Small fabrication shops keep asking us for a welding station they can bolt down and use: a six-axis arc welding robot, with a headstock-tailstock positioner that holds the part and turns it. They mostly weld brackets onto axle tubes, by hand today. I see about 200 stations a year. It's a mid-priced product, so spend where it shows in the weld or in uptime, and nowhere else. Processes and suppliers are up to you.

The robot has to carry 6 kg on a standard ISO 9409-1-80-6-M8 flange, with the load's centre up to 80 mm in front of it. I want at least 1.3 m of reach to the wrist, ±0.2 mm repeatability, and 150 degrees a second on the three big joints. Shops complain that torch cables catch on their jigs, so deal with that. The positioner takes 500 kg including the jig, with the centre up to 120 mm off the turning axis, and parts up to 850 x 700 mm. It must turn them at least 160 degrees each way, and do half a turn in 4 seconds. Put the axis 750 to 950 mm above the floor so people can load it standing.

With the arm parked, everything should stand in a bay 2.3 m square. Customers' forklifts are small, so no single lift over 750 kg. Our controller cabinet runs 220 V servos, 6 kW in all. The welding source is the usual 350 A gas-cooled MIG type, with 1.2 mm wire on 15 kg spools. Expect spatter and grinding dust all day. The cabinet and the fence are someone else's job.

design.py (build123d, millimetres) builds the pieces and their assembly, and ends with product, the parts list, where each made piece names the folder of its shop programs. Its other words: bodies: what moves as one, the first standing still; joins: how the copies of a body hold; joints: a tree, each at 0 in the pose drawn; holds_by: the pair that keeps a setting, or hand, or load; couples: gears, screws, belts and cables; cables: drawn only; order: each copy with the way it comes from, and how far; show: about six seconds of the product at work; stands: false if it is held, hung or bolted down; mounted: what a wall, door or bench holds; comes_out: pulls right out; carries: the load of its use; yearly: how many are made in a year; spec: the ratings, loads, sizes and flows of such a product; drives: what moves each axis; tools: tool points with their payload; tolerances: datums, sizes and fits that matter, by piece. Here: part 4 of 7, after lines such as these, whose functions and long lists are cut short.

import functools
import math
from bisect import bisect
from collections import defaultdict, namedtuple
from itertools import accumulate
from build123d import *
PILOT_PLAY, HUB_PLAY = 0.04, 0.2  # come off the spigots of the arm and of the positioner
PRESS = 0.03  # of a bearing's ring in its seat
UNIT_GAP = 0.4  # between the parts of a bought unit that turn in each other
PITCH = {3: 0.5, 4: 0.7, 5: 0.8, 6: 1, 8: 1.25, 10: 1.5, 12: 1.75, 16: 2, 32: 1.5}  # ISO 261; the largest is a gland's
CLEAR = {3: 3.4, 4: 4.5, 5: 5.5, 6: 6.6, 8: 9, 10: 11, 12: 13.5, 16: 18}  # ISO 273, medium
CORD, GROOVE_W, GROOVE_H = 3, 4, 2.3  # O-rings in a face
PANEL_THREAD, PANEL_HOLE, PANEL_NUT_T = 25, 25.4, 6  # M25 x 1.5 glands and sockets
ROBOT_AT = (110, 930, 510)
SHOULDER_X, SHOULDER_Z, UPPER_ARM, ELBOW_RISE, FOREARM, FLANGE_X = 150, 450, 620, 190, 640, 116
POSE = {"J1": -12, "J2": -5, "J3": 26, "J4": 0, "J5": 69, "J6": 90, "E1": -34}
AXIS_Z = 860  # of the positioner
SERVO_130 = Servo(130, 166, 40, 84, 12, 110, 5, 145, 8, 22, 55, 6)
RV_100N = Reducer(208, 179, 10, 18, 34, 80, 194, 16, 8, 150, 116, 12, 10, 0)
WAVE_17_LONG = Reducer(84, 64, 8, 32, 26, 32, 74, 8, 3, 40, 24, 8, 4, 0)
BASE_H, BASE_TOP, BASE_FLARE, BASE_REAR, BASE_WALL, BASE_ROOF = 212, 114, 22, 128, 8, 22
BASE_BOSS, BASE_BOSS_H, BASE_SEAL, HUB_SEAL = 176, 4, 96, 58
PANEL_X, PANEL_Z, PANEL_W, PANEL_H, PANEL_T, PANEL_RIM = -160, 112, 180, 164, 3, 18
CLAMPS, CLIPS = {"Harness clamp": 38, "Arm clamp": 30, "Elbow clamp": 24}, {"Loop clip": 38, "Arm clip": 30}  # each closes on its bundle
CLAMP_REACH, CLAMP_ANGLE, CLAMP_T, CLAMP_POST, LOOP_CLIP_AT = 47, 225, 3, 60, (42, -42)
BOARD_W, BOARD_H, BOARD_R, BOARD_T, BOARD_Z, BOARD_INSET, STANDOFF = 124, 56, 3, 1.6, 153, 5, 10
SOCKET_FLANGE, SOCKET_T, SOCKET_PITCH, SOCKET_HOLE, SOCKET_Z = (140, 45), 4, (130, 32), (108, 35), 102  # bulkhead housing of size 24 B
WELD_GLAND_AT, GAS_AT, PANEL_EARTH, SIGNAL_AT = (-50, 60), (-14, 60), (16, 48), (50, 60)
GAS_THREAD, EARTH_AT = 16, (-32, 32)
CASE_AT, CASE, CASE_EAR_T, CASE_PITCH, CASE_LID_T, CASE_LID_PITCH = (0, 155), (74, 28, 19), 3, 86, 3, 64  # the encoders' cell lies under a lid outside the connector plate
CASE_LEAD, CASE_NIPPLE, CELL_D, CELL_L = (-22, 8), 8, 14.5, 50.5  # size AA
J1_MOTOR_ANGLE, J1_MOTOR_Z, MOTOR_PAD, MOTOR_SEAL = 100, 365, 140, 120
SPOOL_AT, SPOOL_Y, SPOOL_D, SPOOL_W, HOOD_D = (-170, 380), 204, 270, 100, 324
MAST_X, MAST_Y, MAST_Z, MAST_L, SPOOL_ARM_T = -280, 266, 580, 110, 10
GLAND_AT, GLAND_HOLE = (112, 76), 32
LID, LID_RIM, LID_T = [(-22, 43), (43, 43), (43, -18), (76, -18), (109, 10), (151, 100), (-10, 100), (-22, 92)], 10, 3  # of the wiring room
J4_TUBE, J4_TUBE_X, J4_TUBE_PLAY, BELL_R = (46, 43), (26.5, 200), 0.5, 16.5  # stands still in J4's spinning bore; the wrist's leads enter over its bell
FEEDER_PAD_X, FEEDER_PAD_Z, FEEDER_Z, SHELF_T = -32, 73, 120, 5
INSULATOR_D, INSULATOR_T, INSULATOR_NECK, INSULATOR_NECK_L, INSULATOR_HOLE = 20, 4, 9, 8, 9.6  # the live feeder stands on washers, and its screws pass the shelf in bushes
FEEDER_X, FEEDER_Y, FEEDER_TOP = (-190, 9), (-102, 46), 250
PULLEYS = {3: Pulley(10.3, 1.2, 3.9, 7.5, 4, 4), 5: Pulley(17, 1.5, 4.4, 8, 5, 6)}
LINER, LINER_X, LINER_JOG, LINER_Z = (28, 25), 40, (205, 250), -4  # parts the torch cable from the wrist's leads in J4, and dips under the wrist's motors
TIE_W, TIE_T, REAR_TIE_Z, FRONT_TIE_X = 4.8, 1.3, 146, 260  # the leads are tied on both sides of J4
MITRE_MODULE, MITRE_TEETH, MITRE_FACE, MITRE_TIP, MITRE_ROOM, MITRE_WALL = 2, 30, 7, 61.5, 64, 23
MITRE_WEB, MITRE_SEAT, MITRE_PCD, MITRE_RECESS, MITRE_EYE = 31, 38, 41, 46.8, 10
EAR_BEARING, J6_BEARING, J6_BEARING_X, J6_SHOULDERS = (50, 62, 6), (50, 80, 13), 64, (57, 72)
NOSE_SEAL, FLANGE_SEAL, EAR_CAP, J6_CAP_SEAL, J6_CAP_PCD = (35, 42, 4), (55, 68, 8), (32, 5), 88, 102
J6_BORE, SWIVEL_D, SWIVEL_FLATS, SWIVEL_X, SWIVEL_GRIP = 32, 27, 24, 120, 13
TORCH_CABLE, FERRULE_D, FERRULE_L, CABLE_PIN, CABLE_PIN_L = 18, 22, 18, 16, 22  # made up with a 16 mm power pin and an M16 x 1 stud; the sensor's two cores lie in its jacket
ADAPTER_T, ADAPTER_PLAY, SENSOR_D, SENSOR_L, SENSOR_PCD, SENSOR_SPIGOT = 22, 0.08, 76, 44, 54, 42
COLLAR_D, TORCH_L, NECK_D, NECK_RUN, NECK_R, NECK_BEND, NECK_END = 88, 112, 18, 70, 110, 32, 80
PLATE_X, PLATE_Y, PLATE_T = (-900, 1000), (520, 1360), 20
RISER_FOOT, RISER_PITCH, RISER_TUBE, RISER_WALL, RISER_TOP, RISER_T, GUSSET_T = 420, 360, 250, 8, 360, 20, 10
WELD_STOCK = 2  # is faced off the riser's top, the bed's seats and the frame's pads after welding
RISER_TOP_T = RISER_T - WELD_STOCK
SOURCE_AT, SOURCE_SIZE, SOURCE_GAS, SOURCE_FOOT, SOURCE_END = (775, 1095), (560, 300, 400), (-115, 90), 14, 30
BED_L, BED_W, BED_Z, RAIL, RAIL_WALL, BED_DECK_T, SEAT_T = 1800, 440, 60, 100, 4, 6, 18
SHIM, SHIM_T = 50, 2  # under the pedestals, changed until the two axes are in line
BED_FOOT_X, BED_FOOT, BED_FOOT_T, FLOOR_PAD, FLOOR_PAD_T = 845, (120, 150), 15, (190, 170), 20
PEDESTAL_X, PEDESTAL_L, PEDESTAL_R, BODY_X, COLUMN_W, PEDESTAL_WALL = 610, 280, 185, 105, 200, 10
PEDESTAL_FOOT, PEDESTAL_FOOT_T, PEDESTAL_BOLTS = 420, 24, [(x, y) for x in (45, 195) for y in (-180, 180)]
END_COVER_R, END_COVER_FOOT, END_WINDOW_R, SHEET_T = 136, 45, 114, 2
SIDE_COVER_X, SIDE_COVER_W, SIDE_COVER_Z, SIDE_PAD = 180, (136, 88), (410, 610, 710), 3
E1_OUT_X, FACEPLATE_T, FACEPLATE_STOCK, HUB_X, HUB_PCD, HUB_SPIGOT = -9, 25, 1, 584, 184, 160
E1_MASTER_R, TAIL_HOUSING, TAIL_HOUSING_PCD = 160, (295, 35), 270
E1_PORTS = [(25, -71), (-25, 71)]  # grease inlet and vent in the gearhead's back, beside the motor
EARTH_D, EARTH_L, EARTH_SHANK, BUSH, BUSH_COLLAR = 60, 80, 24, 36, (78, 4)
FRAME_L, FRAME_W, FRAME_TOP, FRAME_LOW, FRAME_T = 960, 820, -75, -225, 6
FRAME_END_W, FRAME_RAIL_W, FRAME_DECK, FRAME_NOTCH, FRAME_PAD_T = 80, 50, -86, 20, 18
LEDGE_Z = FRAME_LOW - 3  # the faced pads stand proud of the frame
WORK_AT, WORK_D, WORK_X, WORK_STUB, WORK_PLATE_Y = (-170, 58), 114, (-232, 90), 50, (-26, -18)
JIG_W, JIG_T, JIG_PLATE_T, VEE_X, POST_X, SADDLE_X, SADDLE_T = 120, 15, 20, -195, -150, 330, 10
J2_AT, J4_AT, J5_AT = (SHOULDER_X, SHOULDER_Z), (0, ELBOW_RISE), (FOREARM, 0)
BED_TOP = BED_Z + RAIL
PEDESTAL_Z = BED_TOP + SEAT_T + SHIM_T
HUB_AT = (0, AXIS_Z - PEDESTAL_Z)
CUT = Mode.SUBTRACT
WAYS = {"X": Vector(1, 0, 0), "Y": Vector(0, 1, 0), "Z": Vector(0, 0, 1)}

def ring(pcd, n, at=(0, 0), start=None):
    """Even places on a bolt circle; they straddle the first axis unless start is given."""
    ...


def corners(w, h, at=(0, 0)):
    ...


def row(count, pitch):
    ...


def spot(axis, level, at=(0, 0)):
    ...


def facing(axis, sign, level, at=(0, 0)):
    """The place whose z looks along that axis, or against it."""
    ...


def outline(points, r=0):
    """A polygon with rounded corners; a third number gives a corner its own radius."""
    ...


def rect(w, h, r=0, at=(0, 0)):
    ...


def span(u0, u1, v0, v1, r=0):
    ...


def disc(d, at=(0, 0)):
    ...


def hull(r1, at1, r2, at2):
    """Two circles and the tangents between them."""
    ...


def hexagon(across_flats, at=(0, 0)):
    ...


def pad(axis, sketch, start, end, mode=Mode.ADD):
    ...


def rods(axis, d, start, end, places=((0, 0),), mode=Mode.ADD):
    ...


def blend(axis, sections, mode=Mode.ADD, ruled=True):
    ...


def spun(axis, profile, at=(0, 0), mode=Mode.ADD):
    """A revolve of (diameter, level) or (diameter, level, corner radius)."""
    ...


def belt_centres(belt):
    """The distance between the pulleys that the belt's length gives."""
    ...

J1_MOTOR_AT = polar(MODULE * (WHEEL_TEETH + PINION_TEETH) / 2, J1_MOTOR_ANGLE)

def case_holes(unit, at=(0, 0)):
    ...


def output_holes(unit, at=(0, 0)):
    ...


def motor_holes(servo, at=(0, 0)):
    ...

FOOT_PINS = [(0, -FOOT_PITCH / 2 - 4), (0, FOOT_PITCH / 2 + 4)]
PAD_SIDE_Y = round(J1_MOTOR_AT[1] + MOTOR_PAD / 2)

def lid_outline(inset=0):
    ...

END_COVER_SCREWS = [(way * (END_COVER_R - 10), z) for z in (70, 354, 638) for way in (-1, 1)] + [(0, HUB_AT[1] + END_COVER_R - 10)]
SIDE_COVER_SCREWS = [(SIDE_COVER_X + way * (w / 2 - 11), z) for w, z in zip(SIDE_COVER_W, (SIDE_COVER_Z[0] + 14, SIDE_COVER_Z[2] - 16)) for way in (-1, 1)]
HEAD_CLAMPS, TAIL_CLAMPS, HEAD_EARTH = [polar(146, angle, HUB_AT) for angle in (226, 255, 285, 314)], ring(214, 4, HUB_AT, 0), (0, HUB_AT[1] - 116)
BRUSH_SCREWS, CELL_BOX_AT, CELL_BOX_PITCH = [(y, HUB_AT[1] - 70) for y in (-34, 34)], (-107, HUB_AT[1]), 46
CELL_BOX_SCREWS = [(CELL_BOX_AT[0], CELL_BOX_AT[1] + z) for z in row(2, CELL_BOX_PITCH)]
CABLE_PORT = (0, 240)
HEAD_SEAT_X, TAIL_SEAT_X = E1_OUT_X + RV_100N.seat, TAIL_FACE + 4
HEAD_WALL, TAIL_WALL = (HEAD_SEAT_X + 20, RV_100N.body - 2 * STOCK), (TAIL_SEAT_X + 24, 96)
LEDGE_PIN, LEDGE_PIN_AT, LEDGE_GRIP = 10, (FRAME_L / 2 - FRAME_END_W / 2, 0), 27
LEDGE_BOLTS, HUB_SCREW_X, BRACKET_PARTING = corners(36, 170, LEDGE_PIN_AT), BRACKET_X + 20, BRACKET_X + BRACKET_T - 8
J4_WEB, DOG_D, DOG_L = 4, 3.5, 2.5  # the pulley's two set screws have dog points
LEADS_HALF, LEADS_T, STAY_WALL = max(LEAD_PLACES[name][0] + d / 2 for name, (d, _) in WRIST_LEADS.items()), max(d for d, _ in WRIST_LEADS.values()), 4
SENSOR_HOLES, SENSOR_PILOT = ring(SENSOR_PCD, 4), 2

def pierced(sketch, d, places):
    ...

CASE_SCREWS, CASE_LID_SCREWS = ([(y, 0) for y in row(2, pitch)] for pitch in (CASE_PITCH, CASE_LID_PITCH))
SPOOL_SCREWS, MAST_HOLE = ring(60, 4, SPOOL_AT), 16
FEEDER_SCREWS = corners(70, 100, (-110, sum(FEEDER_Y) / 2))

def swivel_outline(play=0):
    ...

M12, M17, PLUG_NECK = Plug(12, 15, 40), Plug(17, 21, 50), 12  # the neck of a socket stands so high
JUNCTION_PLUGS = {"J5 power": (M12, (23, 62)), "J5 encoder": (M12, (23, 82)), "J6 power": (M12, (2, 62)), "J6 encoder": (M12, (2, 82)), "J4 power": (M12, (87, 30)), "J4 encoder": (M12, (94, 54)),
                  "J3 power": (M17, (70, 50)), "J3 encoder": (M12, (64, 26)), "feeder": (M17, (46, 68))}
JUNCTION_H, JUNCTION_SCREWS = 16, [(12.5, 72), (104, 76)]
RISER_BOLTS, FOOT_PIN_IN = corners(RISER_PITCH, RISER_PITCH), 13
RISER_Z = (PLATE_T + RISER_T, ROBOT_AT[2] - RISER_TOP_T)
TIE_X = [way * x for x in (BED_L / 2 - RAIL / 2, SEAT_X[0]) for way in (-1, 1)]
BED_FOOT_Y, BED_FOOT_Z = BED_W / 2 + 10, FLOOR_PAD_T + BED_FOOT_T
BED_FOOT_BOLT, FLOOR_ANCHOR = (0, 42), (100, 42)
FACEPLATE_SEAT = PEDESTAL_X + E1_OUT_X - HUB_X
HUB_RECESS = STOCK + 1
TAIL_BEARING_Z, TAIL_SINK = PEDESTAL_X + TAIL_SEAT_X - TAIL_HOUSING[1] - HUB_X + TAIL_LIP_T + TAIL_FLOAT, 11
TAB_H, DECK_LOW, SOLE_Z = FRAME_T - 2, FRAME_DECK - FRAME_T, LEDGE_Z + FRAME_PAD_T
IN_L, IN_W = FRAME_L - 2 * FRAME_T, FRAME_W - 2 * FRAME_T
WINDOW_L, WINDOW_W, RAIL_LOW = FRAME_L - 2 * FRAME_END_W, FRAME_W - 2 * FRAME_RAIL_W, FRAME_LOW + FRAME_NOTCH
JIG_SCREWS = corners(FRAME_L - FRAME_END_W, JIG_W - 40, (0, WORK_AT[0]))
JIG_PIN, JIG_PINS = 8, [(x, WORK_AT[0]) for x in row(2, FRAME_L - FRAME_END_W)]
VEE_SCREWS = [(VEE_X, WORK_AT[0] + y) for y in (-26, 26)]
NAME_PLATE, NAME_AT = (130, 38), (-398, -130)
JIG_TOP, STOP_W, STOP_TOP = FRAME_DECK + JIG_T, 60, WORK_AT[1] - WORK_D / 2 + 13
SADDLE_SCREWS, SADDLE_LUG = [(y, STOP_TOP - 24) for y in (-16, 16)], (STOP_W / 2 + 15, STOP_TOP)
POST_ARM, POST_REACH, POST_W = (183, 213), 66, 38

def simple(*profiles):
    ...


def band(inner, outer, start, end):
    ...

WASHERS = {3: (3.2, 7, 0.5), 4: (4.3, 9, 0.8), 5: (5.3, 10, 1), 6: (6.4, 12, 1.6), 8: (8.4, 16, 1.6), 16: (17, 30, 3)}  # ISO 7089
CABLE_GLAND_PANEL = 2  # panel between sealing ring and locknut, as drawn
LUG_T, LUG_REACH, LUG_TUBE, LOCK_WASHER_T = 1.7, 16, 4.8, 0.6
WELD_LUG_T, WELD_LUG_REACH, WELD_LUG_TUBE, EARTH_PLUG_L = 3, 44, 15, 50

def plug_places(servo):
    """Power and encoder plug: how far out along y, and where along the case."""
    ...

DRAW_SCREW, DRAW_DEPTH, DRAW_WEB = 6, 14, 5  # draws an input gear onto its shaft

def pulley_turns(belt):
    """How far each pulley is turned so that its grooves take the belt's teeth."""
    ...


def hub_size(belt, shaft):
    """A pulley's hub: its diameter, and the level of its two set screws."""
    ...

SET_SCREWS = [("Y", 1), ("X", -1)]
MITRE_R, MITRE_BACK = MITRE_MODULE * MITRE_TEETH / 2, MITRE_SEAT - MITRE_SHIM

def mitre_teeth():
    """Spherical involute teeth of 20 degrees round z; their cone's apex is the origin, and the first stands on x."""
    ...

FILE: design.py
def mitre_gear(bore_d, hub):
    """It is screwed on through its web; hub is its outline from the back cone to the bore."""
    teeth, rim = mitre_teeth()
    spun("Z", [(bore_d, MITRE_WEB), (MITRE_RECESS, MITRE_WEB), (MITRE_RECESS, rim[0][1]), *rim, (rim[2][0], hub[0][1] if hub else MITRE_BACK), *hub, (bore_d, MITRE_BACK)])
    add(teeth)
    rods("Z", MITRE_TIP, 0, 2 * MITRE_SEAT, mode=Mode.INTERSECT)


def make_mitre_pinion():
    (d, _, wide), unit = EAR_BEARING, WAVE_17_LONG
    with BuildPart() as gear:  # its hub carries the right ear
        mitre_gear(MITRE_EYE, [(d + PRESS / 2, MITRE_SEAT), (d + PRESS / 2, MITRE_SEAT + wide - 0.5), (d - 1, MITRE_SEAT + wide), (unit.out + 1, MITRE_SEAT + wide), (unit.out, MITRE_SEAT + wide - 0.5), (unit.out, MITRE_BACK)])
        rods("Z", CLEAR[unit.out_screw], MITRE_WEB, MITRE_BACK, output_holes(unit), CUT)
    return gear.part


def make_mitre_ring():
    with BuildPart() as gear:
        mitre_gear(NOSE_SEAL[0], [])
        rods("Z", CLEAR[3], MITRE_WEB, MITRE_BACK, ring(MITRE_PCD, 8), CUT)
    return gear.part


SENSOR_FLANGE, SENSOR_FLUTE, NOZZLE_L = 8, 10, 56
TORCH_THREAD, TORCH_PITCH, SENSOR_NOSE, TORCH_NUT_L = 68, 1.5, 18, 30  # the torch's collar is a union nut on the sensor's nose
TORCH_SPIGOT, TORCH_SPIGOT_L, TORCH_FLANGE, TORCH_FLANGE_T, TORCH_WAIST = 40, 20, 65, 6, 56
TORCH_PIN, TORCH_PIN_AT, TORCH_PLAY = 5, [(27, 0)], 0.02
TORCH_FLOOR = SENSOR_L + SENSOR_NOSE - TORCH_SPIGOT_L - UNIT_GAP
SWIVEL_COLLAR, SWIVEL_COLLAR_Z, SWIVEL_FLOAT = 35, (8, 14), 0.05  # the swivel's thrust bearing in the sensor takes the cable's push and pull


def make_sensor():
    eye, pilot, end = SWIVEL_D + 2 * UNIT_GAP, SENSOR_SPIGOT - PILOT_PLAY, SENSOR_L + SENSOR_NOSE
    with BuildPart() as sensor:
        spun("Z", [(eye, -SENSOR_PILOT), (pilot, -SENSOR_PILOT), (pilot, 0), (SENSOR_D, 0), (SENSOR_D, SENSOR_L, 2), (TORCH_THREAD, SENSOR_L), (TORCH_THREAD, end - 1), (TORCH_THREAD - 2, end),
                   (TORCH_SPIGOT + 1, end), (TORCH_SPIGOT, end - 0.5), (TORCH_SPIGOT, TORCH_FLOOR), (eye, TORCH_FLOOR)])
        rods("Z", SWIVEL_COLLAR + 2 * UNIT_GAP, SWIVEL_COLLAR_Z[0] - SWIVEL_FLOAT, SWIVEL_COLLAR_Z[1] + SWIVEL_FLOAT, mode=CUT)
        rods("Z", TORCH_PIN, end, end - TORCH_PIN - 2, TORCH_PIN_AT, CUT)
        rods("Z", CLEAR[5], 0, SENSOR_FLANGE, SENSOR_HOLES, CUT)
        rods("Z", SENSOR_FLUTE - 1, SENSOR_L, end, SENSOR_HOLES, CUT)
        for x, y in SENSOR_HOLES:  # flutes for the screws
            pad("Z", hull(SENSOR_FLUTE / 2, (x, y), SENSOR_FLUTE / 2, (1.5 * x, 1.5 * y)), SENSOR_FLANGE, SENSOR_L, CUT)
    return sensor.part


def make_torch_swivel():
    with BuildPart() as swivel:  # the sensor turns round it, and takes current, gas, wire and its own two leads from it
        rods("Z", SWIVEL_D, SWIVEL_X + SWIVEL_GRIP + 1, FLANGE_X + ADAPTER_T + TORCH_FLOOR)
        rods("Z", SWIVEL_COLLAR, *(FLANGE_X + ADAPTER_T + z for z in SWIVEL_COLLAR_Z))
        blend("Z", [(SWIVEL_X, swivel_outline(-2)), (SWIVEL_X + 1, swivel_outline()), (SWIVEL_X + SWIVEL_GRIP + 1, swivel_outline())])
        rods("Z", CABLE_PIN, SWIVEL_X, SWIVEL_X + CABLE_PIN_L + 2, mode=CUT)
    return swivel.part


@functools.cache
def make_cable_end():
    """Its shoulder lies on z = 0, and the cable leaves along z."""
    return simple([(0, -CABLE_PIN_L), (CABLE_PIN - 2, -CABLE_PIN_L), (CABLE_PIN, 1 - CABLE_PIN_L), (CABLE_PIN, 0), (FERRULE_D - 2, 0), (FERRULE_D, 1), (FERRULE_D, FERRULE_L - 3), (TORCH_CABLE, FERRULE_L), (0, FERRULE_L)])


def make_torch_coupling():
    spigot, end, back = TORCH_SPIGOT - TORCH_PLAY, SENSOR_NOSE - TORCH_SPIGOT_L, SENSOR_NOSE + TORCH_FLANGE_T
    with BuildPart() as coupling:  # the nut draws its flange onto the sensor's nose, and a pin clocks it
        spun("Z", [(0, end), (spigot - 2, end), (spigot, end + 1), (spigot, SENSOR_NOSE), (TORCH_FLANGE, SENSOR_NOSE), (TORCH_FLANGE, back), (TORCH_WAIST, back), (TORCH_WAIST, TORCH_NUT_L + UNIT_GAP), (0, TORCH_NUT_L + UNIT_GAP)])
        rods("Z", TORCH_PIN - TORCH_PLAY, SENSOR_NOSE, SENSOR_NOSE - TORCH_PIN - 1, TORCH_PIN_AT)
    return coupling.part


def make_torch_nut():
    lip, eye = SENSOR_NOSE + TORCH_FLANGE_T, TORCH_WAIST + 2 * UNIT_GAP
    with BuildPart() as nut:
        spun("Z", [(TORCH_THREAD, 1), (SENSOR_D, 1), (SENSOR_D, 10), (COLLAR_D, 10, 2), (COLLAR_D, 19, 1), (COLLAR_D - 4, 20), (COLLAR_D, 21, 1), (COLLAR_D, TORCH_NUT_L, 2), (eye, TORCH_NUT_L), (eye, lip), (TORCH_THREAD, lip)])
        for way in (1, -1):  # for a pin spanner
            rods("Y", 5, way * COLLAR_D / 2, way * (COLLAR_D / 2 - 6), [(0, 15)], CUT)
    return nut.part


def make_torch_body():
    return simple([(0, TORCH_NUT_L + UNIT_GAP), (SENSOR_D, TORCH_NUT_L + UNIT_GAP), (SENSOR_D - 2, 70, 50), (NECK_D + 8, TORCH_L), (0, TORCH_L)])


NECK_CENTRE = (0, -NECK_R, NECK_RUN)
NECK_TIP = Pos(NECK_CENTRE) * Rot(NECK_BEND, 0, 0) * Pos(0, NECK_R, 0)


def make_torch_neck():
    with BuildPart() as neck:
        rods("Z", NECK_D, 0, NECK_RUN)
        revolve(Pos(0, 0, NECK_RUN) * disc(NECK_D), Axis(NECK_CENTRE, (1, 0, 0)), NECK_BEND)
        extrude(NECK_TIP * disc(NECK_D), amount=NECK_END - NOZZLE_L)
    return neck.part


def make_nozzle():
    return simple([(0, 0), (NECK_D + 3, 0), (NECK_D + 3, NOZZLE_L - 22, 20), (14, NOZZLE_L), (12, NOZZLE_L), (15, NOZZLE_L - 22), (7, NOZZLE_L - 22), (5, NOZZLE_L), (1.2, NOZZLE_L), (1.2, NOZZLE_L + 8), (0, NOZZLE_L + 8)])


FEEDER_SPLIT, FEEDER_NOSE, LID_WALL = -44, 10, 3
FEEDER_WELD, FEEDER_GAS, FEEDER_CONTROL = (-74, 150), (-74, 172), (-74, ELBOW_RISE)
PIN_SOCKET, PIN_SOCKET_L, PIN_SOCKET_X, PIN_SCREW = 30, 26, FEEDER_X[1] + FEEDER_NOSE, 6  # fixed ahead of the rolls; a screw clamps the torch cable's pin in it
PIN_SCREW_AT = (PIN_SOCKET_X - 7, 0)
LID_SCREWS = [(FEEDER_X[0] + 28, -20), (FEEDER_X[1] - 28, -20)]


def make_feeder():
    (x0, x1), (y0, y1) = FEEDER_X, FEEDER_Y
    with BuildPart() as feeder:  # motor and gas valve on the right, the roll deck on the left under its lid
        pad("Y", span(x0, x1, FEEDER_Z, FEEDER_TOP, 8), y0, FEEDER_SPLIT)
        pad("Y", span(x0, x1, FEEDER_Z, ELBOW_RISE + 24, 8), FEEDER_SPLIT, y1)
        rods("X", PIN_SOCKET + 8, x1 - 8, PIN_SOCKET_X, [J4_AT])
        rods("X", PIN_SOCKET, PIN_SOCKET_X - PIN_SOCKET_L, PIN_SOCKET_X, [J4_AT], CUT)
        rods("Z", CLEAR[PIN_SCREW], ELBOW_RISE, FEEDER_TOP, [PIN_SCREW_AT], CUT)
        rods("X", 16, x0, x0 - 24, [J4_AT])
        for z in row(6, 14):  # louvres
            pad("Y", rect(110, 5, 2, ((x0 + x1) / 2, ELBOW_RISE + 12 + z)), y0, y0 + 3, CUT)
        rods("X", 26, x0, x0 - 14, [FEEDER_CONTROL])
        for d, at in ((26, FEEDER_WELD), (12, FEEDER_GAS)):  # current and gas come in at the front, where the upper arm never passes
            rods("X", d, x1, x1 + FEEDER_NOSE, [at])
        rods("Z", 6, FEEDER_Z, FEEDER_Z + 12, FEEDER_SCREWS, CUT)
        rods("Z", 14, ELBOW_RISE, FEEDER_TOP - LID_WALL, LID_SCREWS)
        rods("Z", 5, FEEDER_TOP, FEEDER_TOP - 15, LID_SCREWS, CUT)
    return feeder.part


@functools.cache
def make_insulating_washer():
    return simple(band(INSULATOR_HOLE, INSULATOR_D, 0, INSULATOR_T))


@functools.cache
def make_insulating_bush():
    """Its collar bears on z = 0."""
    return simple([(CLEAR[6], -INSULATOR_T), (INSULATOR_D, -INSULATOR_T), (INSULATOR_D, 0), (INSULATOR_NECK, 0), (INSULATOR_NECK, INSULATOR_NECK_L - 0.4), (INSULATOR_NECK - 0.8, INSULATOR_NECK_L), (CLEAR[6], INSULATOR_NECK_L)])


def make_torch_socket():
    with BuildPart() as socket:
        spun("X", band(CABLE_PIN + PILOT_PLAY, PIN_SOCKET, PIN_SOCKET_X - PIN_SOCKET_L, PIN_SOCKET_X), J4_AT)
        rods("Z", PIN_SCREW, ELBOW_RISE, FEEDER_TOP, [PIN_SCREW_AT], CUT)
    return socket.part


def make_feeder_lid():
    (x0, x1), low = FEEDER_X, ELBOW_RISE + 24
    shape = lambda inset: outline([(FEEDER_SPLIT + inset, low), (FEEDER_Y[1] - inset, low), (FEEDER_Y[1] - inset, FEEDER_TOP - inset, 30 - inset), (FEEDER_SPLIT + inset, FEEDER_TOP - inset)])
    with BuildPart() as lid:
        pad("X", shape(0), x0 + 8, x1 - 8)
        pad("X", shape(LID_WALL), x0 + 8 + LID_WALL, x1 - 8 - LID_WALL, CUT)
        rods("Z", CLEAR[5], low, FEEDER_TOP, LID_SCREWS, CUT)
    return lid.part


HOLDER_Y = PAD_SIDE_Y - 2 + SPOOL_ARM_T
HOLDER_T, SPOOL_BORE, SPOOL_NUT = 18, 52, 40
SPOOL_FROM = SPOOL_Y - HOLDER_Y


def make_spool_holder():
    with BuildPart() as holder:
        spun("Z", [(0, 0), (84, 0), (84, HOLDER_T), (26, HOLDER_T), (26, SPOOL_FROM + 80), (0, SPOOL_FROM + 80)])
        rods("Z", 8, 0, 14, ring(60, 4), CUT)
    return holder.part


def make_spool_hood():
    deep = SPOOL_FROM + SPOOL_W + 2
    with BuildPart() as hood:
        spun("Z", [(84, HOLDER_T - 3), (HOOD_D, HOLDER_T - 3, 10), (HOOD_D, deep), (HOOD_D - 5, deep), (HOOD_D - 5, HOLDER_T, 8), (84, HOLDER_T)])
        pad("Z", rect(70, 80, 8, (MAST_X - SPOOL_AT[0], -122)), SPOOL_FROM - 4, deep - 20, CUT)  # the wire leaves here
    return hood.part


def make_spool_hub():
    end = SPOOL_FROM + SPOOL_W
    return simple([(26 + 2 * UNIT_GAP, HOLDER_T), (80, HOLDER_T), (80, SPOOL_FROM), (SPOOL_BORE - 0.4, SPOOL_FROM), (SPOOL_BORE - 0.4, end - 1), (SPOOL_NUT, end - 1), (SPOOL_NUT, end + 12), (0, end + 12),
                   (0, SPOOL_FROM + 81), (26 + 2 * UNIT_GAP, SPOOL_FROM + 81)])


def make_spool_nut():
    return simple([(SPOOL_NUT, 0), (84, 0), (84, 5), (62, 8), (58, 14), (SPOOL_NUT, 14)])


def make_reel():
    return simple([(SPOOL_BORE, 0), (SPOOL_D, 0), (SPOOL_D, 5), (150, 5), (150, SPOOL_W - 5), (SPOOL_D, SPOOL_W - 5), (SPOOL_D, SPOOL_W), (150, SPOOL_W), (140, SPOOL_W - 8), (96, SPOOL_W - 8), (90, SPOOL_W), (SPOOL_BORE, SPOOL_W)])


def make_wire_coil():
    return simple(band(150, SPOOL_D - 24, 5, SPOOL_W - 5))


def make_mast():
    return simple([(5, -SPOOL_ARM_T - 12), (MAST_HOLE, -SPOOL_ARM_T - 12), (MAST_HOLE, 0), (24, 0), (24, 14), (15, 18), (14, MAST_L), (5, MAST_L)])


def make_mast_nut():
    with BuildPart() as nut:
        pad("Z", hexagon(24) - disc(MAST_HOLE), 0, 8)
    return nut.part


def make_gland():
    return simple([(24, -9), (GLAND_HOLE, -9), (GLAND_HOLE, 0), (42, 0), (42, 8), (38, 8), (38, 22, 3), (28, 22), (28, 4), (24, 4)])


@functools.cache
def make_harness_clamp(d):
    r = d / 2
    with BuildPart() as clamp:  # its ring lies along its screw
        spun("Z", band(d, d + 6, 6, 16))
        pad("Y", outline([(r + 4, 0), (CLAMP_REACH + 8, 0), (CLAMP_REACH + 8, CLAMP_T), (r + 7, CLAMP_T, 2), (r + 7, 16, 2), (r + 1, 16), (r + 1, 6), (r + 4, 6)]), -7, 7)
        rods("Z", CLEAR[6], 0, CLAMP_T, [(CLAMP_REACH, 0)], CUT)
    return clamp.part


def clip_centre(d):
    return -d / 2 - 12, -d / 2


@functools.cache
def make_harness_clip(d):
    with BuildPart() as clip:  # its ring lies across its screw
        pad("Y", disc(d + 2 * CLAMP_T, clip_centre(d)) + span(clip_centre(d)[0] + 2, 8, 0, CLAMP_T) - disc(d, clip_centre(d)), -8, 8)
        rods("Z", CLEAR[6], 0, CLAMP_T, mode=CUT)
    return clip.part


def make_rear_tie():
    x0, x1 = J4_TUBE_X[0] - LEADS_T, J4_TUBE_X[0] + STAY_WALL
    loop = lambda t: outline([(x0 - t, -LEADS_HALF - t, 4 + t), (x1 + t, -LEADS_HALF - t, t), (x1 + t, LEADS_HALF + t, t), (x0 - t, LEADS_HALF + t, 4 + t)])
    with BuildPart() as tie:  # holds the wrist's leads side by side on the stay
        pad("Z", loop(TIE_T) + span(x0 + 1, x0 + 6, LEADS_HALF, LEADS_HALF + 6) - loop(0), REAR_TIE_Z - TIE_W / 2, REAR_TIE_Z + TIE_W / 2)
    return tie.part


def make_front_tie():
    r, at = LINER[0] / 2, (0, LINER_Z)
    loop = lambda t: outline([(-r - t, LINER_Z - r - LEADS_T - t, 10 + t), (r + t, LINER_Z - r - LEADS_T - t, 10 + t), (r + t, LINER_Z), (-r - t, LINER_Z)]) + disc(2 * (r + t), at)
    with BuildPart() as tie:  # holds them under the liner
        pad("X", loop(TIE_T) + span(r, r + 6, LINER_Z - 7, LINER_Z - 2) - loop(0), FRONT_TIE_X - TIE_W / 2, FRONT_TIE_X + TIE_W / 2)
    return tie.part


def make_junction():
    with BuildPart() as junction:  # its face lies on z = 0, and the harness enters from above
        pad("Z", lid_outline(LID_RIM + 1), 0, JUNCTION_H)
        rods("Z", 4, 0, 8, JUNCTION_SCREWS, CUT)
        for plug, at in JUNCTION_PLUGS.values():
            rods("Z", plug.thread, 0, -PLUG_NECK, [at])
    return junction.part


SOCKET_BACK = 20


def make_socket():
    wide, high = SOCKET_HOLE
    with BuildPart() as socket:
        pad("Z", pierced(rect(*SOCKET_FLANGE, 5), CLEAR[4], corners(*SOCKET_PITCH)), 0, SOCKET_T)
        pad("Z", rect(wide - 4, high - 1, 3), -SOCKET_BACK, 0)
        pad("Z", rect(wide + 9, high + 8, 5) - rect(wide + 2, high + 1, 2) + rect(4, 4, 0, (wide / 2, 6)), SOCKET_T, SOCKET_T + 24)  # the shell, with its key
    return socket.part


CELL_BOX_T, CELL_BOX_H = 3, 22


def make_cell_box():
    with BuildPart() as box:
        pad("Z", pierced(rect(20, CELL_BOX_PITCH + 10, 4), CLEAR[4], [(0, v) for v in row(2, CELL_BOX_PITCH)]), 0, CELL_BOX_T)
        pad("Z", rect(20, CELL_BOX_PITCH - 10, 3), CELL_BOX_T, CELL_BOX_H)
    return box.part


def make_battery_case():
    wide, high, deep = CASE
    with BuildPart() as case:  # its contacts and its lid's gasket are left out
        pad("Z", pierced(rect(CASE_PITCH + 10, 14, 4), CLEAR[4], CASE_SCREWS), 0, CASE_EAR_T)
        pad("Z", rect(wide, high, 4), 0, deep)
        pad("Z", rect(CELL_L + 0.1, CELL_D + 0.3), deep - CELL_D - 0.3, deep, CUT)
        rods("Z", 3, deep, deep - 8, CASE_LID_SCREWS, CUT)
        rods("Z", CASE_NIPPLE, 0, -PANEL_T - 2, [(CASE_LEAD[0], -CASE_LEAD[1])])
    return case.part


def make_battery_case_lid():
    with BuildPart() as lid:
        pad("Z", pierced(rect(*CASE[:2], 4), CLEAR[3], CASE_LID_SCREWS), CASE[2], CASE[2] + CASE_LID_T)
    return lid.part


def make_cell():
    return simple([(0, 0), (CELL_D, 0, 0.5), (CELL_D, CELL_L - 1.3, 0.5), (5.5, CELL_L - 1.3), (5.5, CELL_L), (0, CELL_L)])


GAS_L = 22


def make_gas_fitting():
    with BuildPart() as fitting:
        pad("Z", hexagon(19), 0, 6)
        spun("Z", [(0, -GAS_L), (GAS_THREAD, -GAS_L), (GAS_THREAD, 0), (14, 6), (14, GAS_L - 8), (0, GAS_L - 8)])
        rods("Z", 6, -GAS_L, GAS_L, mode=CUT)
    return fitting.part


def make_round_socket():
    return simple([(0, -14), (PANEL_THREAD, -14), (PANEL_THREAD, 0), (32, 0), (32, 4), (23, 4), (23, 22), (20, 22), (20, 6), (0, 6)])


@functools.cache
def make_panel_nut(thread, across_flats):
    with BuildPart() as nut:
        pad("Z", hexagon(across_flats) - disc(thread), 0, PANEL_NUT_T)
    return nut.part


@functools.cache
def make_standoff():
    with BuildPart() as standoff:
        pad("Z", hexagon(5.5) - disc(3), 0, STANDOFF)
    return standoff.part


@functools.cache
def make_clamp_post():
    with BuildPart() as post:
        pad("Z", hexagon(10), 0, CLAMP_POST)
        rods("Z", 6, 0, -10)
        rods("Z", 6, CLAMP_POST, CLAMP_POST - 12, mode=CUT)
    return post.part


def source_outline(grown=0):
    _, wide, high = SOURCE_SIZE
    return span(-wide / 2 - grown, wide / 2 + grown, SOURCE_FOOT - grown, high + grown, 14 + grown)


def make_source_cover():
    (length, wide, high), half = SOURCE_SIZE, SOURCE_SIZE[0] / 2 - SOURCE_END
    with BuildPart() as cover:
        pad("X", (source_outline() - source_outline(-SHEET_T)) & span(-wide, wide, 2 * SOURCE_FOOT, high), -half, half)
        for way in (-1, 1):
            pad("Y", Sketch() + [rect(48, 8, 3, (x, high / 2 + z)) for x in (half - 62, half - 140) for z in row(12, 22)], way * wide / 2, way * (wide / 2 - SHEET_T), CUT)  # two columns of louvres
            rods("Y", 9, way * wide / 2, way * (wide / 2 + 2), [(x, z) for x in row(3, half - 14) for z in (42, high - 36)])  # screw heads
    return cover.part


def make_source():
    length, wide, high = SOURCE_SIZE
    with BuildPart() as source:
        pad("X", source_outline(-SHEET_T), -length / 2, length / 2)
        rods("Z", 36, 0, SOURCE_FOOT + SHEET_T, corners(length - 80, wide - 70))
        for x in (-length / 2, length / 2 - SOURCE_END):  # end frames
            pad("X", source_outline(4), x, x + SOURCE_END)
        for way in (-1, 1):  # air ways behind the louvres
            pad("Y", rect(150, high - 120, 8, (length / 2 - 131, high / 2)), way * wide / 2, way * (wide / 2 - 12), CUT)
        pad("X", Sketch() + [rect(10, 220, 4, (y, 160)) for y in row(9, 24)], length / 2, length / 2 - 5, CUT)  # grille of the fan
        rods("X", 36, -length / 2, -length / 2 - 16, [(y, 90) for y in (-80, 80)])  # output terminals
        rods("X", 14, -length / 2, -length / 2 - 16, [SOURCE_GAS])
        for d, y in ((14, 90), (28, 0), (36, -90)):  # gas inlet, socket for the controller's lead, gland of the mains lead
            rods("X", d, length / 2, length / 2 + 16, [(y, high - 70)])
    return source.part


BRUSH_X, BRUSH_W, BRUSH_FOOT = 32, 40, 8


def make_brush_foot():
    with BuildPart() as foot:  # keeps the welding current out of the pedestal
        pad("Z", pierced(rect(86, 22, 4, (0, -70)), CLEAR[6], [(y, z - HUB_AT[1]) for y, z in BRUSH_SCREWS]), 0, BRUSH_FOOT)
    return foot.part


def make_brush_holder():
    with BuildPart() as holder:  # z is the spindle's axis; the brush comes from below
        pad("Y", span(-BRUSH_W / 2 - 4, BRUSH_W / 2 + 4, BRUSH_FOOT, 2 * BRUSH_X - BRUSH_FOOT, 2), -EARTH_D / 2 - 3, -84)
        pad("Y", rect(BRUSH_W + 0.2, BRUSH_W + 0.2, 0, (0, BRUSH_X)), -EARTH_D / 2 - 3, -62, CUT)
    return holder.part


def make_brush():
    with BuildPart() as brush:
        pad("Y", rect(BRUSH_W, BRUSH_W, 0, (0, BRUSH_X)), -15, -62)
        rods("Z", EARTH_D, 0, 2 * BRUSH_X, mode=CUT)
    return brush.part


VEE_W, VEE_L = 90, 60


def make_vee_block():
    apex = WORK_AT[1] - WORK_D / math.sqrt(2) - JIG_TOP
    with BuildPart() as block:
        pad("X", outline([(-VEE_W / 2, 0), (VEE_W / 2, 0), (VEE_W / 2, apex + 43), (43, apex + 43), (0, apex), (-43, apex + 43), (-VEE_W / 2, apex + 43)]), -VEE_L / 2, VEE_L / 2)
        rods("Z", 8, 0, 14, [(0, y - WORK_AT[0]) for _, y in VEE_SCREWS], CUT)
    return block.part


def make_workpiece():
    x0, x1 = WORK_X
    with BuildPart() as work:  # an axle tube with a bracket that is tacked on, and is being welded
        spun("X", [(WORK_D - 10, x0), (WORK_D, x0), (WORK_D, x1, 6), (WORK_STUB, x1), (WORK_STUB, x1 + 340), (WORK_STUB - 10, x1 + 340), (WORK_STUB - 10, x1 - 8), (WORK_D - 10, x1 - 8)])
        pad("Y", outline([(-110, 46), (-40, 46), (-46, 190, 6), (-142, 196, 6), (-142, 120)]), *WORK_PLATE_Y)
        pad("X", outline([(-20, 48), (20, 52), (-6, 186, 6), (-20, 186)]), -52, -44)
        rods("X", WORK_D - 10, x0, x1 - 8, mode=CUT)
    return work.part


GROUND = Location()
BASE = Pos(ROBOT_AT) * Rot(0, 0, -90)

TURRET = BASE * Rot(0, 0, POSE["J1"])
ARM = TURRET * Pos(SHOULDER_X, 0, SHOULDER_Z) * Rot(0, POSE["J2"], 0)
ELBOW = ARM * Pos(0, 0, UPPER_ARM) * Rot(0, POSE["J3"], 0)
FORE = ELBOW * Pos(0, 0, ELBOW_RISE) * Rot(POSE["J4"], 0, 0)
WRIST = FORE * Pos(FOREARM, 0, 0) * Rot(0, POSE["J5"], 0)
TOOL = WRIST * Rot(POSE["J6"], 0, 0)
FIXTURE = Pos(0, 0, AXIS_Z) * Rot(POSE["E1"], 0, 0)
HEAD, TAIL = Pos(-PEDESTAL_X, 0, PEDESTAL_Z) * Rot(0, 0, 180), Pos(PEDESTAL_X, 0, PEDESTAL_Z)
HALF_TURN = Rot(0, 0, 180)

# The build. Each step places its copies, gives them to a body, and says from how far along their z they come.
PLACES, BODIES, JOINS, SCREWS = defaultdict(list), defaultdict(list), [], {}
SCREW_NAMES = {"ISO4762": "Cap screw", "ISO7380": "Button screw", "ISO4017": "Bolt", "ISO4026": "Set screw"}


def point(frame, *at):
    return [round(v, 3) for v in (frame * Pos(*at)).position]


def heading(frame, *way):
    return [round(v, 6) for v in ((frame * Pos(*way)).position - frame.position).normalized()]


def copy(name, body, place):
    PLACES[name].append(place)
    BODIES[body].append(f"{name}-{len(PLACES[name])}")
    return BODIES[body][-1]


def step(names, place, travel):
    """A travel is a length along the place's z, or a list of straight moves in that place's own axes."""
    if isinstance(travel, list):
        return [{"put": names, "path": [[round(v * Vector(move).length, 3) for v in heading(place, *move)] for move in travel]}]
    return [{"put": names, "from": heading(place, 0, 0, travel), "travel": abs(travel)}]


def unit(travel, *parts):
    return step([copy(*part) for part in parts], parts[0][2], travel)


def fit(name, body, travel, *places, join=None, to=()):
    steps = unit(travel, *((name, body, place) for place in places))
    JOINS.extend([new, other, join] for new in steps[0]["put"] for other in to)
    return steps


def screws(m, length, body, frame, axis, sign, level, places, kind="ISO4762", travel=None, washer=False):
    """Cap screws (class 12.9) and set screws go in with thread lock."""
    name, seats = f"{SCREW_NAMES[kind]} M{m}x{length}" + " with thread lock" * (kind in ("ISO4762", "ISO4026")), [frame * facing(axis, sign, level, at) for at in places]
    SCREWS[name] = (kind, m, length)
    steps = fit(f"Washer M{m}", body, travel or 20, *seats) if washer else []
    return steps + fit(name, body, travel or length + 20, *(seat * Pos(0, 0, WASHERS[m][2] if washer else 0) for seat in seats))


def hard_stops(stop, body, frame, axis, sign, level, places):
    steps = screws(stop.screw, stop.length, body, frame, axis, sign, level, places)
    for screw, at in zip(steps[0]["put"], places):
        steps = steps + fit(stop.name, body, 30, frame * facing(axis, sign, level, at), join="press", to=[screw])
    return steps


def grease_plugs(body, frame, axis, sign, level, *places):
    return fit("Grease plug", body, 30, *(frame * facing(axis, sign, level, at) for at in places))


def round_socket(place, t, name="Round socket", nut="Panel nut"):
    """On the outer face of a panel that thick, with its nut behind."""
    return fit(name, "ground", 30, place) + fit(nut, "ground", -30, place * Pos(0, 0, -t - PANEL_NUT_T))


def cable_gland(place, t):
    return (unit(30, *((f"Cable gland {part}", "ground", place) for part in ("body", "seal", "dome nut")))
            + fit("Cable gland locknut", "ground", -30, place * Pos(0, 0, CABLE_GLAND_PANEL - t)))


def earth(body, place, travel):
    return fit("Earth lug", body, travel, place) + fit("Lock washer", body, travel, place * Pos(0, 0, LUG_T)) + screws(5, 10, body, place, "Z", 1, LUG_T + LOCK_WASHER_T, [(0, 0)], travel=travel)


def bench(name, place, travel, *steps):
    return [{"group": name, "steps": sum(steps, [])}, *step(["@" + name], place, travel)]


def weld(name, body, travel, place, *to):
    return fit(name, body, travel, place, join="weld", to=to)


def o_ring(mean, body, place):
    return fit(f"O-ring {mean - CORD}x{CORD}", body, 20, place * Pos(0, 0, CORD / 2 - GROOVE_H))


def motor(name, body, rotor, place, travel, turn=0):
    return unit(travel, (f"{name} stator", body, place), (f"{name} rotor", rotor, place * Rot(0, 0, turn)))


def motor_screws(servo, length, body, place):
    return screws(servo.screw, length, body, place, "Z", -1, -servo.flange, motor_holes(servo), travel=servo.body + servo.cap + length)


def plug_frames(place, lead):
    return [place * Plane((0, y, z), (lead, 0, 0), (0, 1, 0)).location for y, z in plug_places(SERVO_130)]


def motor_plugs(body, travel, power, encoder):
    return fit("Motor plug", body, travel, power) + fit("Encoder plug M23", body, travel, encoder)


def reducer(name, case, output, shaft, place, travel, output_place=None, turn=0):
    return unit(travel, (f"{name} reducer case", case, place), (f"{name} reducer output", output, output_place or place), (f"{name} reducer input", shaft, place * Rot(0, 0, turn)))


def case_screws(gearing, length, body, place):
    return screws(gearing.screw, length, body, place, "Z", -1 if gearing.face < gearing.seat else 1, gearing.face, case_holes(gearing))


def draw_screw(servo, rotor, place):
    return screws(DRAW_SCREW, 16, rotor, place, "Z", 1, servo.shaft_l + DRAW_WEB, [(0, 0)], travel=120)


def pulley(name, belt, shaft, body, place):
    kind, level, steps = PULLEYS[belt.pitch], hub_size(belt, shaft)[1], fit(name, body, 40, place)
    for axis, sign in SET_SCREWS:
        steps += screws(kind.screw, kind.screw_l, body, place, axis, sign, sign * (shaft / 2 - PILOT_PLAY / 4 + kind.screw_l), [(0, level)], "ISO4026")
    return steps


def dog_pulley(name, belt, shaft, body, place):
    steps, level = fit(name, body, 40, place), hub_size(belt, shaft)[1]
    for axis, sign in SET_SCREWS:
        steps += fit("Dog point screw M5x8 with thread lock", body, 30, place * facing(axis, sign, sign * (shaft / 2 + 8 - DOG_L), (0, level)))
    return steps


def belt_frames(belt, frame, axis, sign, level, driver, driven):
    """The belt's place, and those of its two pulleys."""
    origin = spot(axis, level, driver)
    place = frame * Plane(origin, spot(axis, level, driven) - origin, WAYS[axis] * sign).location
    first, second = pulley_turns(belt)
    return place, place * Rot(0, 0, first), place * Pos(belt_centres(belt), 0, 0) * Rot(0, 0, second)


def belt_on(name, body, place):
    return [{"put": [copy(name, body, place)], "in_place": "wound"}]  # an endless belt: it is slipped over the flanges with the motor plate slid in, and then tensioned


def tie_on(name, body, place, to):
    tie = copy(name, body, place)
    JOINS.append([tie, to, "tie"])
    return [{"put": [tie], "in_place": "tied"}]


def bearing(name, inner, outer, travel, place, pressed_on=None, pressed_in=None):
    steps = unit(travel, (f"{name} outer ring", outer, place), (f"{name} inner ring", inner, place))
    JOINS.extend([race, seat, "press"] for race, seat in zip(steps[0]["put"], (pressed_in, pressed_on)) if seat)
    return steps


# Bed
def build_bed():
    middle = BED_Z + RAIL / 2
    rails = ["Bed rail-1", "Bed rail-2"]
    steps = fit("Bed rail", "ground", [(0, 200, 0)], *(facing("X", 1, -BED_L / 2, (way * (BED_W - RAIL) / 2, middle)) for way in (-1, 1)))
    steps += fit("Bed tie", "ground", [(0, 200, 0)], *(facing("Y", -1, BED_W / 2 - RAIL, (x, middle)) for x in TIE_X), join="weld", to=rails)
    steps += weld("Bed deck", "ground", 40, Pos(0, 0, BED_TOP), *rails)
    for side in (GROUND, HALF_TURN):
        steps += weld("Bed seat", "ground", 40, side * Pos(0, 0, BED_TOP), *rails)
        steps += weld("Bed end", "ground", 40, side * facing("X", 1, BED_L / 2, (0, middle)), *rails)
    for rail, side in zip(rails, (HALF_TURN, GROUND)):
        for x in (-BED_FOOT_X, BED_FOOT_X):
            gussets = fit("Bed gusset", "ground", [(60, -60, 0)], *(side * facing("X", 1, x + u - GUSSET_T / 2, (BED_FOOT_Y, BED_FOOT_Z)) for u in (-42, 42)), join="weld", to=[rail])
            steps += gussets + weld("Bed foot", "ground", -40, side * Pos(x, BED_FOOT_Y, FLOOR_PAD_T), *gussets[0]["put"])
    pads = [side * place for side in (GROUND, HALF_TURN) for place in (Pos(BED_FOOT_X, BED_FOOT_Y, 0), Pos(-BED_FOOT_X, BED_FOOT_Y, FLOOR_PAD_T) * Rot(0, 180, 0))]
    bolts = corners(2 * BED_FOOT_X, 2 * (BED_FOOT_Y + BED_FOOT_BOLT[1]))
    return fit("Floor pad", "ground", 40, *pads) + bench("bed", GROUND, 200, steps) + screws(16, 35, "ground", GROUND, "Z", 1, BED_FOOT_Z, bolts, "ISO4017", 200, washer=True)


# Headstock and tailstock
E1_UNIT = HEAD * facing("X", 1, E1_OUT_X, HUB_AT)
E1_MOTOR = HEAD * facing("X", -1, E1_OUT_X + RV_100N.length, HUB_AT)
E1_PLUGS = plug_frames(E1_MOTOR, -1)
HEAD_HUB, TAIL_HUB = (FIXTURE * side * facing("X", 1, HUB_X) for side in (HALF_TURN, GROUND))
FACEPLATE, CELL_BOX, EARTH_PLUG = HEAD_HUB * Pos(0, 0, -FACEPLATE_STOCK), HEAD * facing("X", 1, HEAD_WALL[0], CELL_BOX_AT), TAIL_HUB * facing("Z", -1, HUB_RECESS)
BRUSH, HEAD_LUG = TAIL * facing("X", 1, TAIL_WALL[0], HUB_AT), HEAD * facing("X", 1, HEAD_WALL[0], HEAD_EARTH)


def close_pedestal(frame, front, cover, fitting):
    end, outside = frame * facing("X", 1, PEDESTAL_L), PEDESTAL_R + SIDE_PAD + SHEET_T
    return (bench(f"{cover.lower()} end", end, 40, fit("End cover", "ground", 30, end), fitting(end * Pos(*CABLE_PORT, SHEET_T), SHEET_T))
            + screws(6, 12, "ground", end, "Z", 1, SHEET_T, END_COVER_SCREWS, "ISO7380")
            + fit(cover, "ground", -30 * front, frame * facing("Y", -1, outside if front > 0 else SHEET_T - outside))
            + screws(6, 12, "ground", frame, "Y", front, front * outside, SIDE_COVER_SCREWS, "ISO7380"))


def build_pedestals():
    steps = fit("Shim", "ground", 20, *(frame * Pos(x, y, -SHIM_T) * Rot(0, 0, 0 if y > 0 else 180) for frame in (HEAD, TAIL) for x, y in PEDESTAL_BOLTS))
    steps += bench("headstock", GROUND, 900,
                   fit("Headstock", "ground", 100, HEAD),
                   earth("ground", HEAD_LUG, 280),
                   fit("Battery box", "ground", [(0, 0, 90), (40, 0, 0), (0, 0, 190)], CELL_BOX),
                   screws(4, 10, "ground", HEAD, "X", 1, HEAD_WALL[0] + CELL_BOX_T, CELL_BOX_SCREWS, travel=280),
                   reducer("E1", "ground", "fixture", "E1 rotor", E1_UNIT, -120, HEAD_HUB * Pos(0, 0, FACEPLATE_SEAT)),
                   case_screws(RV_100N, 30, "ground", E1_UNIT),
                   grease_plugs("ground", E1_UNIT, "Z", 1, RV_100N.length, *E1_PORTS),
                   o_ring(MOTOR_SEAL, "ground", E1_UNIT * Pos(0, 0, RV_100N.length)),
                   bench("E1 motor", E1_MOTOR, -320, motor("Main motor", "ground", "E1 rotor", E1_MOTOR, 100), motor_plugs("ground", 40, *E1_PLUGS)),
                   motor_screws(SERVO_130, 25, "ground", E1_MOTOR),
                   draw_screw(SERVO_130, "E1 rotor", E1_MOTOR),
                   bench("faceplate", HEAD_HUB, -40, fit("Faceplate", "fixture", 40, FACEPLATE), o_ring(HUB_SEAL, "fixture", HEAD_HUB * Pos(0, 0, FACEPLATE_SEAT))),
                   screws(10, 30, "fixture", HEAD_HUB, "Z", -1, HUB_RECESS, output_holes(RV_100N)))
    housing = TAIL * facing("X", 1, TAIL_SEAT_X - TAIL_HOUSING[1], HUB_AT)
    steps += bench("tailstock", GROUND, 900,
                   fit("Tailstock", "ground", 100, TAIL),
                   bench("tail spindle", TAIL_HUB, -160,
                         fit("Tail bearing housing", "ground", 40, housing),
                         bearing("Tail bearing", "fixture", "ground", 50, TAIL_HUB * Pos(0, 0, TAIL_BEARING_Z)),
                         fit("Tail flange", "fixture", -60, TAIL_HUB, join="press", to=["Tail bearing inner ring-1"]),
                         fit("Spindle bush", "fixture", 70, TAIL_HUB, join="glue", to=["Tail flange-1"]),
                         fit("Earth spindle", "fixture", 70, TAIL_HUB, join="glue", to=["Spindle bush-1"]),
                         fit("Earth plug", "fixture", 40, EARTH_PLUG)),
                   screws(10, 40, "ground", housing, "Z", -1, TAIL_SINK, ring(TAIL_HOUSING_PCD, 12)),
                   unit(280, ("Earth brush foot", "ground", BRUSH), ("Earth brush holder", "ground", BRUSH), ("Earth brush", "ground", BRUSH)),
                   screws(6, 16, "ground", TAIL, "X", 1, TAIL_WALL[0] + BRUSH_FOOT, BRUSH_SCREWS, travel=260))
    for frame, front, cover, fitting in ((HEAD, 1, "Headstock cover", round_socket), (TAIL, -1, "Tailstock cover", cable_gland)):
        for way in (1, -1):
            bolts, path = [at for at in PEDESTAL_BOLTS if at[1] * way > 0], [(0, 0, 55), (0, way * 80, 0)]
            steps += screws(16, 45, "ground", frame, "Z", 1, PEDESTAL_FOOT_T, bolts, "ISO4017", path, washer=True)
        steps += close_pedestal(frame, front, cover, fitting)
    return steps


# Fixture frame, and the work on it
JIG, WORK = FIXTURE * Pos(0, WORK_AT[0]), FIXTURE * Pos(0, *WORK_AT)
SADDLE = JIG * facing("X", 1, SADDLE_X)
WORK_LUG, WORK_CLAMP = SADDLE * Pos(*SADDLE_LUG, SADDLE_T), WORK * Pos(POST_X + JIG_PLATE_T / 2, 0, WORK_D / 2)
WORK_CLAMP_TURNS = math.ceil((POST_ARM[1] - WORK_AT[1] - WORK_D / 2) / PITCH[12]) + 1  # until the bolt is off its thread


def build_fixture():
    sides, steps = (FIXTURE * HALF_TURN, FIXTURE), []
    for k, side in enumerate(sides, 1):
        steps += fit("Drop bracket", "fixture", [(-260, 0, 0)], side) + screws(10, 80, "fixture", side, "X", -1, HUB_SCREW_X, ring(HUB_PCD, 6), travel=120)
        steps += fit("Ledge dowel", "fixture", 40, side * Pos(*LEDGE_PIN_AT, LEDGE_Z - 17), join="press", to=[f"Drop bracket-{k}"])
    frame = fit("Frame deck", "fixture", 40, FIXTURE * Pos(0, 0, DECK_LOW))
    for k, side in enumerate(sides, 1):
        frame += weld("Frame inner end", "fixture", [(0, -160, 0)], side * facing("X", 1, WINDOW_L / 2), "Frame deck-1")
        frame += weld("Frame inner side", "fixture", 40, side * facing("Y", -1, WINDOW_W / 2 + FRAME_T), "Frame deck-1")
        frame += weld("Frame rail sole", "fixture", -60, side * Pos(0, 0, RAIL_LOW), f"Frame inner side-{k}")
        frame += weld("Frame end sole", "fixture", -60, side * Pos(0, 0, SOLE_Z), f"Frame inner end-{k}")
        frame += weld("Frame pad", "fixture", -60, side * Pos(0, 0, LEDGE_Z - WELD_STOCK), f"Frame end sole-{k}")
        frame += weld("Frame end", "fixture", 40, side * facing("X", 1, IN_L / 2), "Frame deck-1", f"Frame end sole-{k}")
    for k, side in enumerate(sides, 1):
        frame += weld("Frame side", "fixture", -40, side * facing("Y", -1, FRAME_W / 2), "Frame deck-1", f"Frame rail sole-{k}", "Frame end-1", "Frame end-2")
    frame += fit("Name plate", "fixture", 20, FIXTURE * facing("Y", -1, -FRAME_W / 2, NAME_AT), join="glue", to=["Frame side-1"])
    steps += bench("frame", FIXTURE, 400, frame)
    for side in sides:
        steps += screws(12, 40, "fixture", side, "Z", -1, LEDGE_Z - LEDGE_GRIP, LEDGE_BOLTS, travel=100)
    steps += bench("jig", FIXTURE, 100,
                   fit("Jig beam", "fixture", 40, FIXTURE * Pos(0, 0, FRAME_DECK)),
                   fit("Jig stop", "fixture", [(0, 60, 0)], *(JIG * facing("X", 1, x) for x in (WORK_X[0] - JIG_PLATE_T, SADDLE_X + SADDLE_T)), join="weld", to=["Jig beam-1"]),
                   weld("Jig post", "fixture", [(0, 60, 0)], JIG * facing("X", 1, POST_X), "Jig beam-1"),
                   fit("Vee block", "fixture", 80, JIG * Pos(VEE_X, 0, JIG_TOP)),
                   screws(8, 25, "fixture", FIXTURE, "Z", -1, FRAME_DECK, VEE_SCREWS),
                   fit("Earth saddle", "fixture", -40, SADDLE),
                   screws(8, 25, "fixture", SADDLE, "Z", -1, 0, SADDLE_SCREWS),
                   fit("Weld lug", "fixture", 40, WORK_LUG),
                   screws(10, 20, "fixture", WORK_LUG, "Z", 1, WELD_LUG_T, [(0, 0)], "ISO4017"))
    steps += fit("Jig dowel", "fixture", 40, *(FIXTURE * Pos(*at, DECK_LOW) for at in JIG_PINS), join="press", to=["Jig beam-1"]) + screws(6, 25, "fixture", FIXTURE, "Z", 1, JIG_TOP, JIG_SCREWS)
    return steps + fit("Workpiece", "fixture", [(0, 0, 22), (0, -200, 0)], WORK) + screws(12, 100, "work clamp", WORK_CLAMP, "Z", 1, 100, [(0, 0)], "ISO4017")


# Floor plate, riser and welding source
RISER = Pos(ROBOT_AT[:2])
SOURCE = Pos(*SOURCE_AT, PLATE_T) * Rot(0, 0, -90)


def build_riser():
    steps = fit("Riser foot", "ground", 40, RISER * Pos(0, 0, PLATE_T)) + weld("Riser column", "ground", 40, RISER * Pos(0, 0, RISER_Z[0]), "Riser foot-1")
    for turn in range(0, 360, 90):
        steps += weld("Riser gusset", "ground", [(60, 60, 0)], RISER * Rot(0, 0, turn) * facing("Y", -1, GUSSET_T / 2, (RISER_TUBE / 2, RISER_Z[0])), "Riser foot-1", "Riser column-1")
    steps += weld("Riser top", "ground", 40, BASE * Pos(0, 0, -RISER_TOP_T), "Riser column-1")
    JOINS.append(["Welding source-1", "Floor plate-1", "rests"])
    return (fit("Floor plate", "ground", 40, GROUND) + bench("riser", GROUND, 100, steps)
            + [move for way in (1, -1) for move in screws(16, 40, "ground", RISER, "Z", 1, RISER_Z[0], [at for at in RISER_BOLTS if at[1] * way > 0], "ISO4017", [(0, 0, 55), (0, way * 80, 0)], washer=True)]
            + fit("Foot dowel", "ground", 40, *(BASE * Pos(*at, -FOOT_PIN_IN) for at in FOOT_PINS), join="press", to=["Riser top-1"])
            + unit(60, ("Welding source", "ground", SOURCE), ("Welding source cover", "ground", SOURCE)))


# J1
J1_UNIT = TURRET * Pos(0, 0, BASE_H)
J1_MOTOR = TURRET * facing("Z", -1, J1_MOTOR_Z, J1_MOTOR_AT)
J1_PLUGS = plug_frames(J1_MOTOR, -1)
PANEL = BASE * facing("X", 1, PANEL_X - PANEL_T)
BOARD, BASE_LUG = PANEL * Pos(0, BOARD_Z, PANEL_T + STANDOFF), BASE * facing("Z", -1, BASE_H - BASE_ROOF, EARTH_AT) * Rot(0, 0, -150)
PANEL_LUG, LOOP_POST = PANEL * Pos(*PANEL_EARTH, PANEL_T) * Rot(0, 0, 90), BASE * facing("Z", -1, BASE_H - BASE_ROOF, LOOP_CLIP_AT) * Rot(0, 0, -135)
BATTERY_CASE = PANEL * facing("Z", -1, 0, CASE_AT)


def clamp_harness(name, body, foot, post=0):
    """The ring lies along -x from the foot."""
    top = foot * Pos(0, 0, post)
    return (fit("Clamp post", body, 40, foot) if post else []) + fit(name, body, 60, top * Pos(-CLAMP_REACH if name in CLAMPS else 0, 0)) + screws(6, 10, body, top, "Z", 1, CLAMP_T, [(0, 0)])
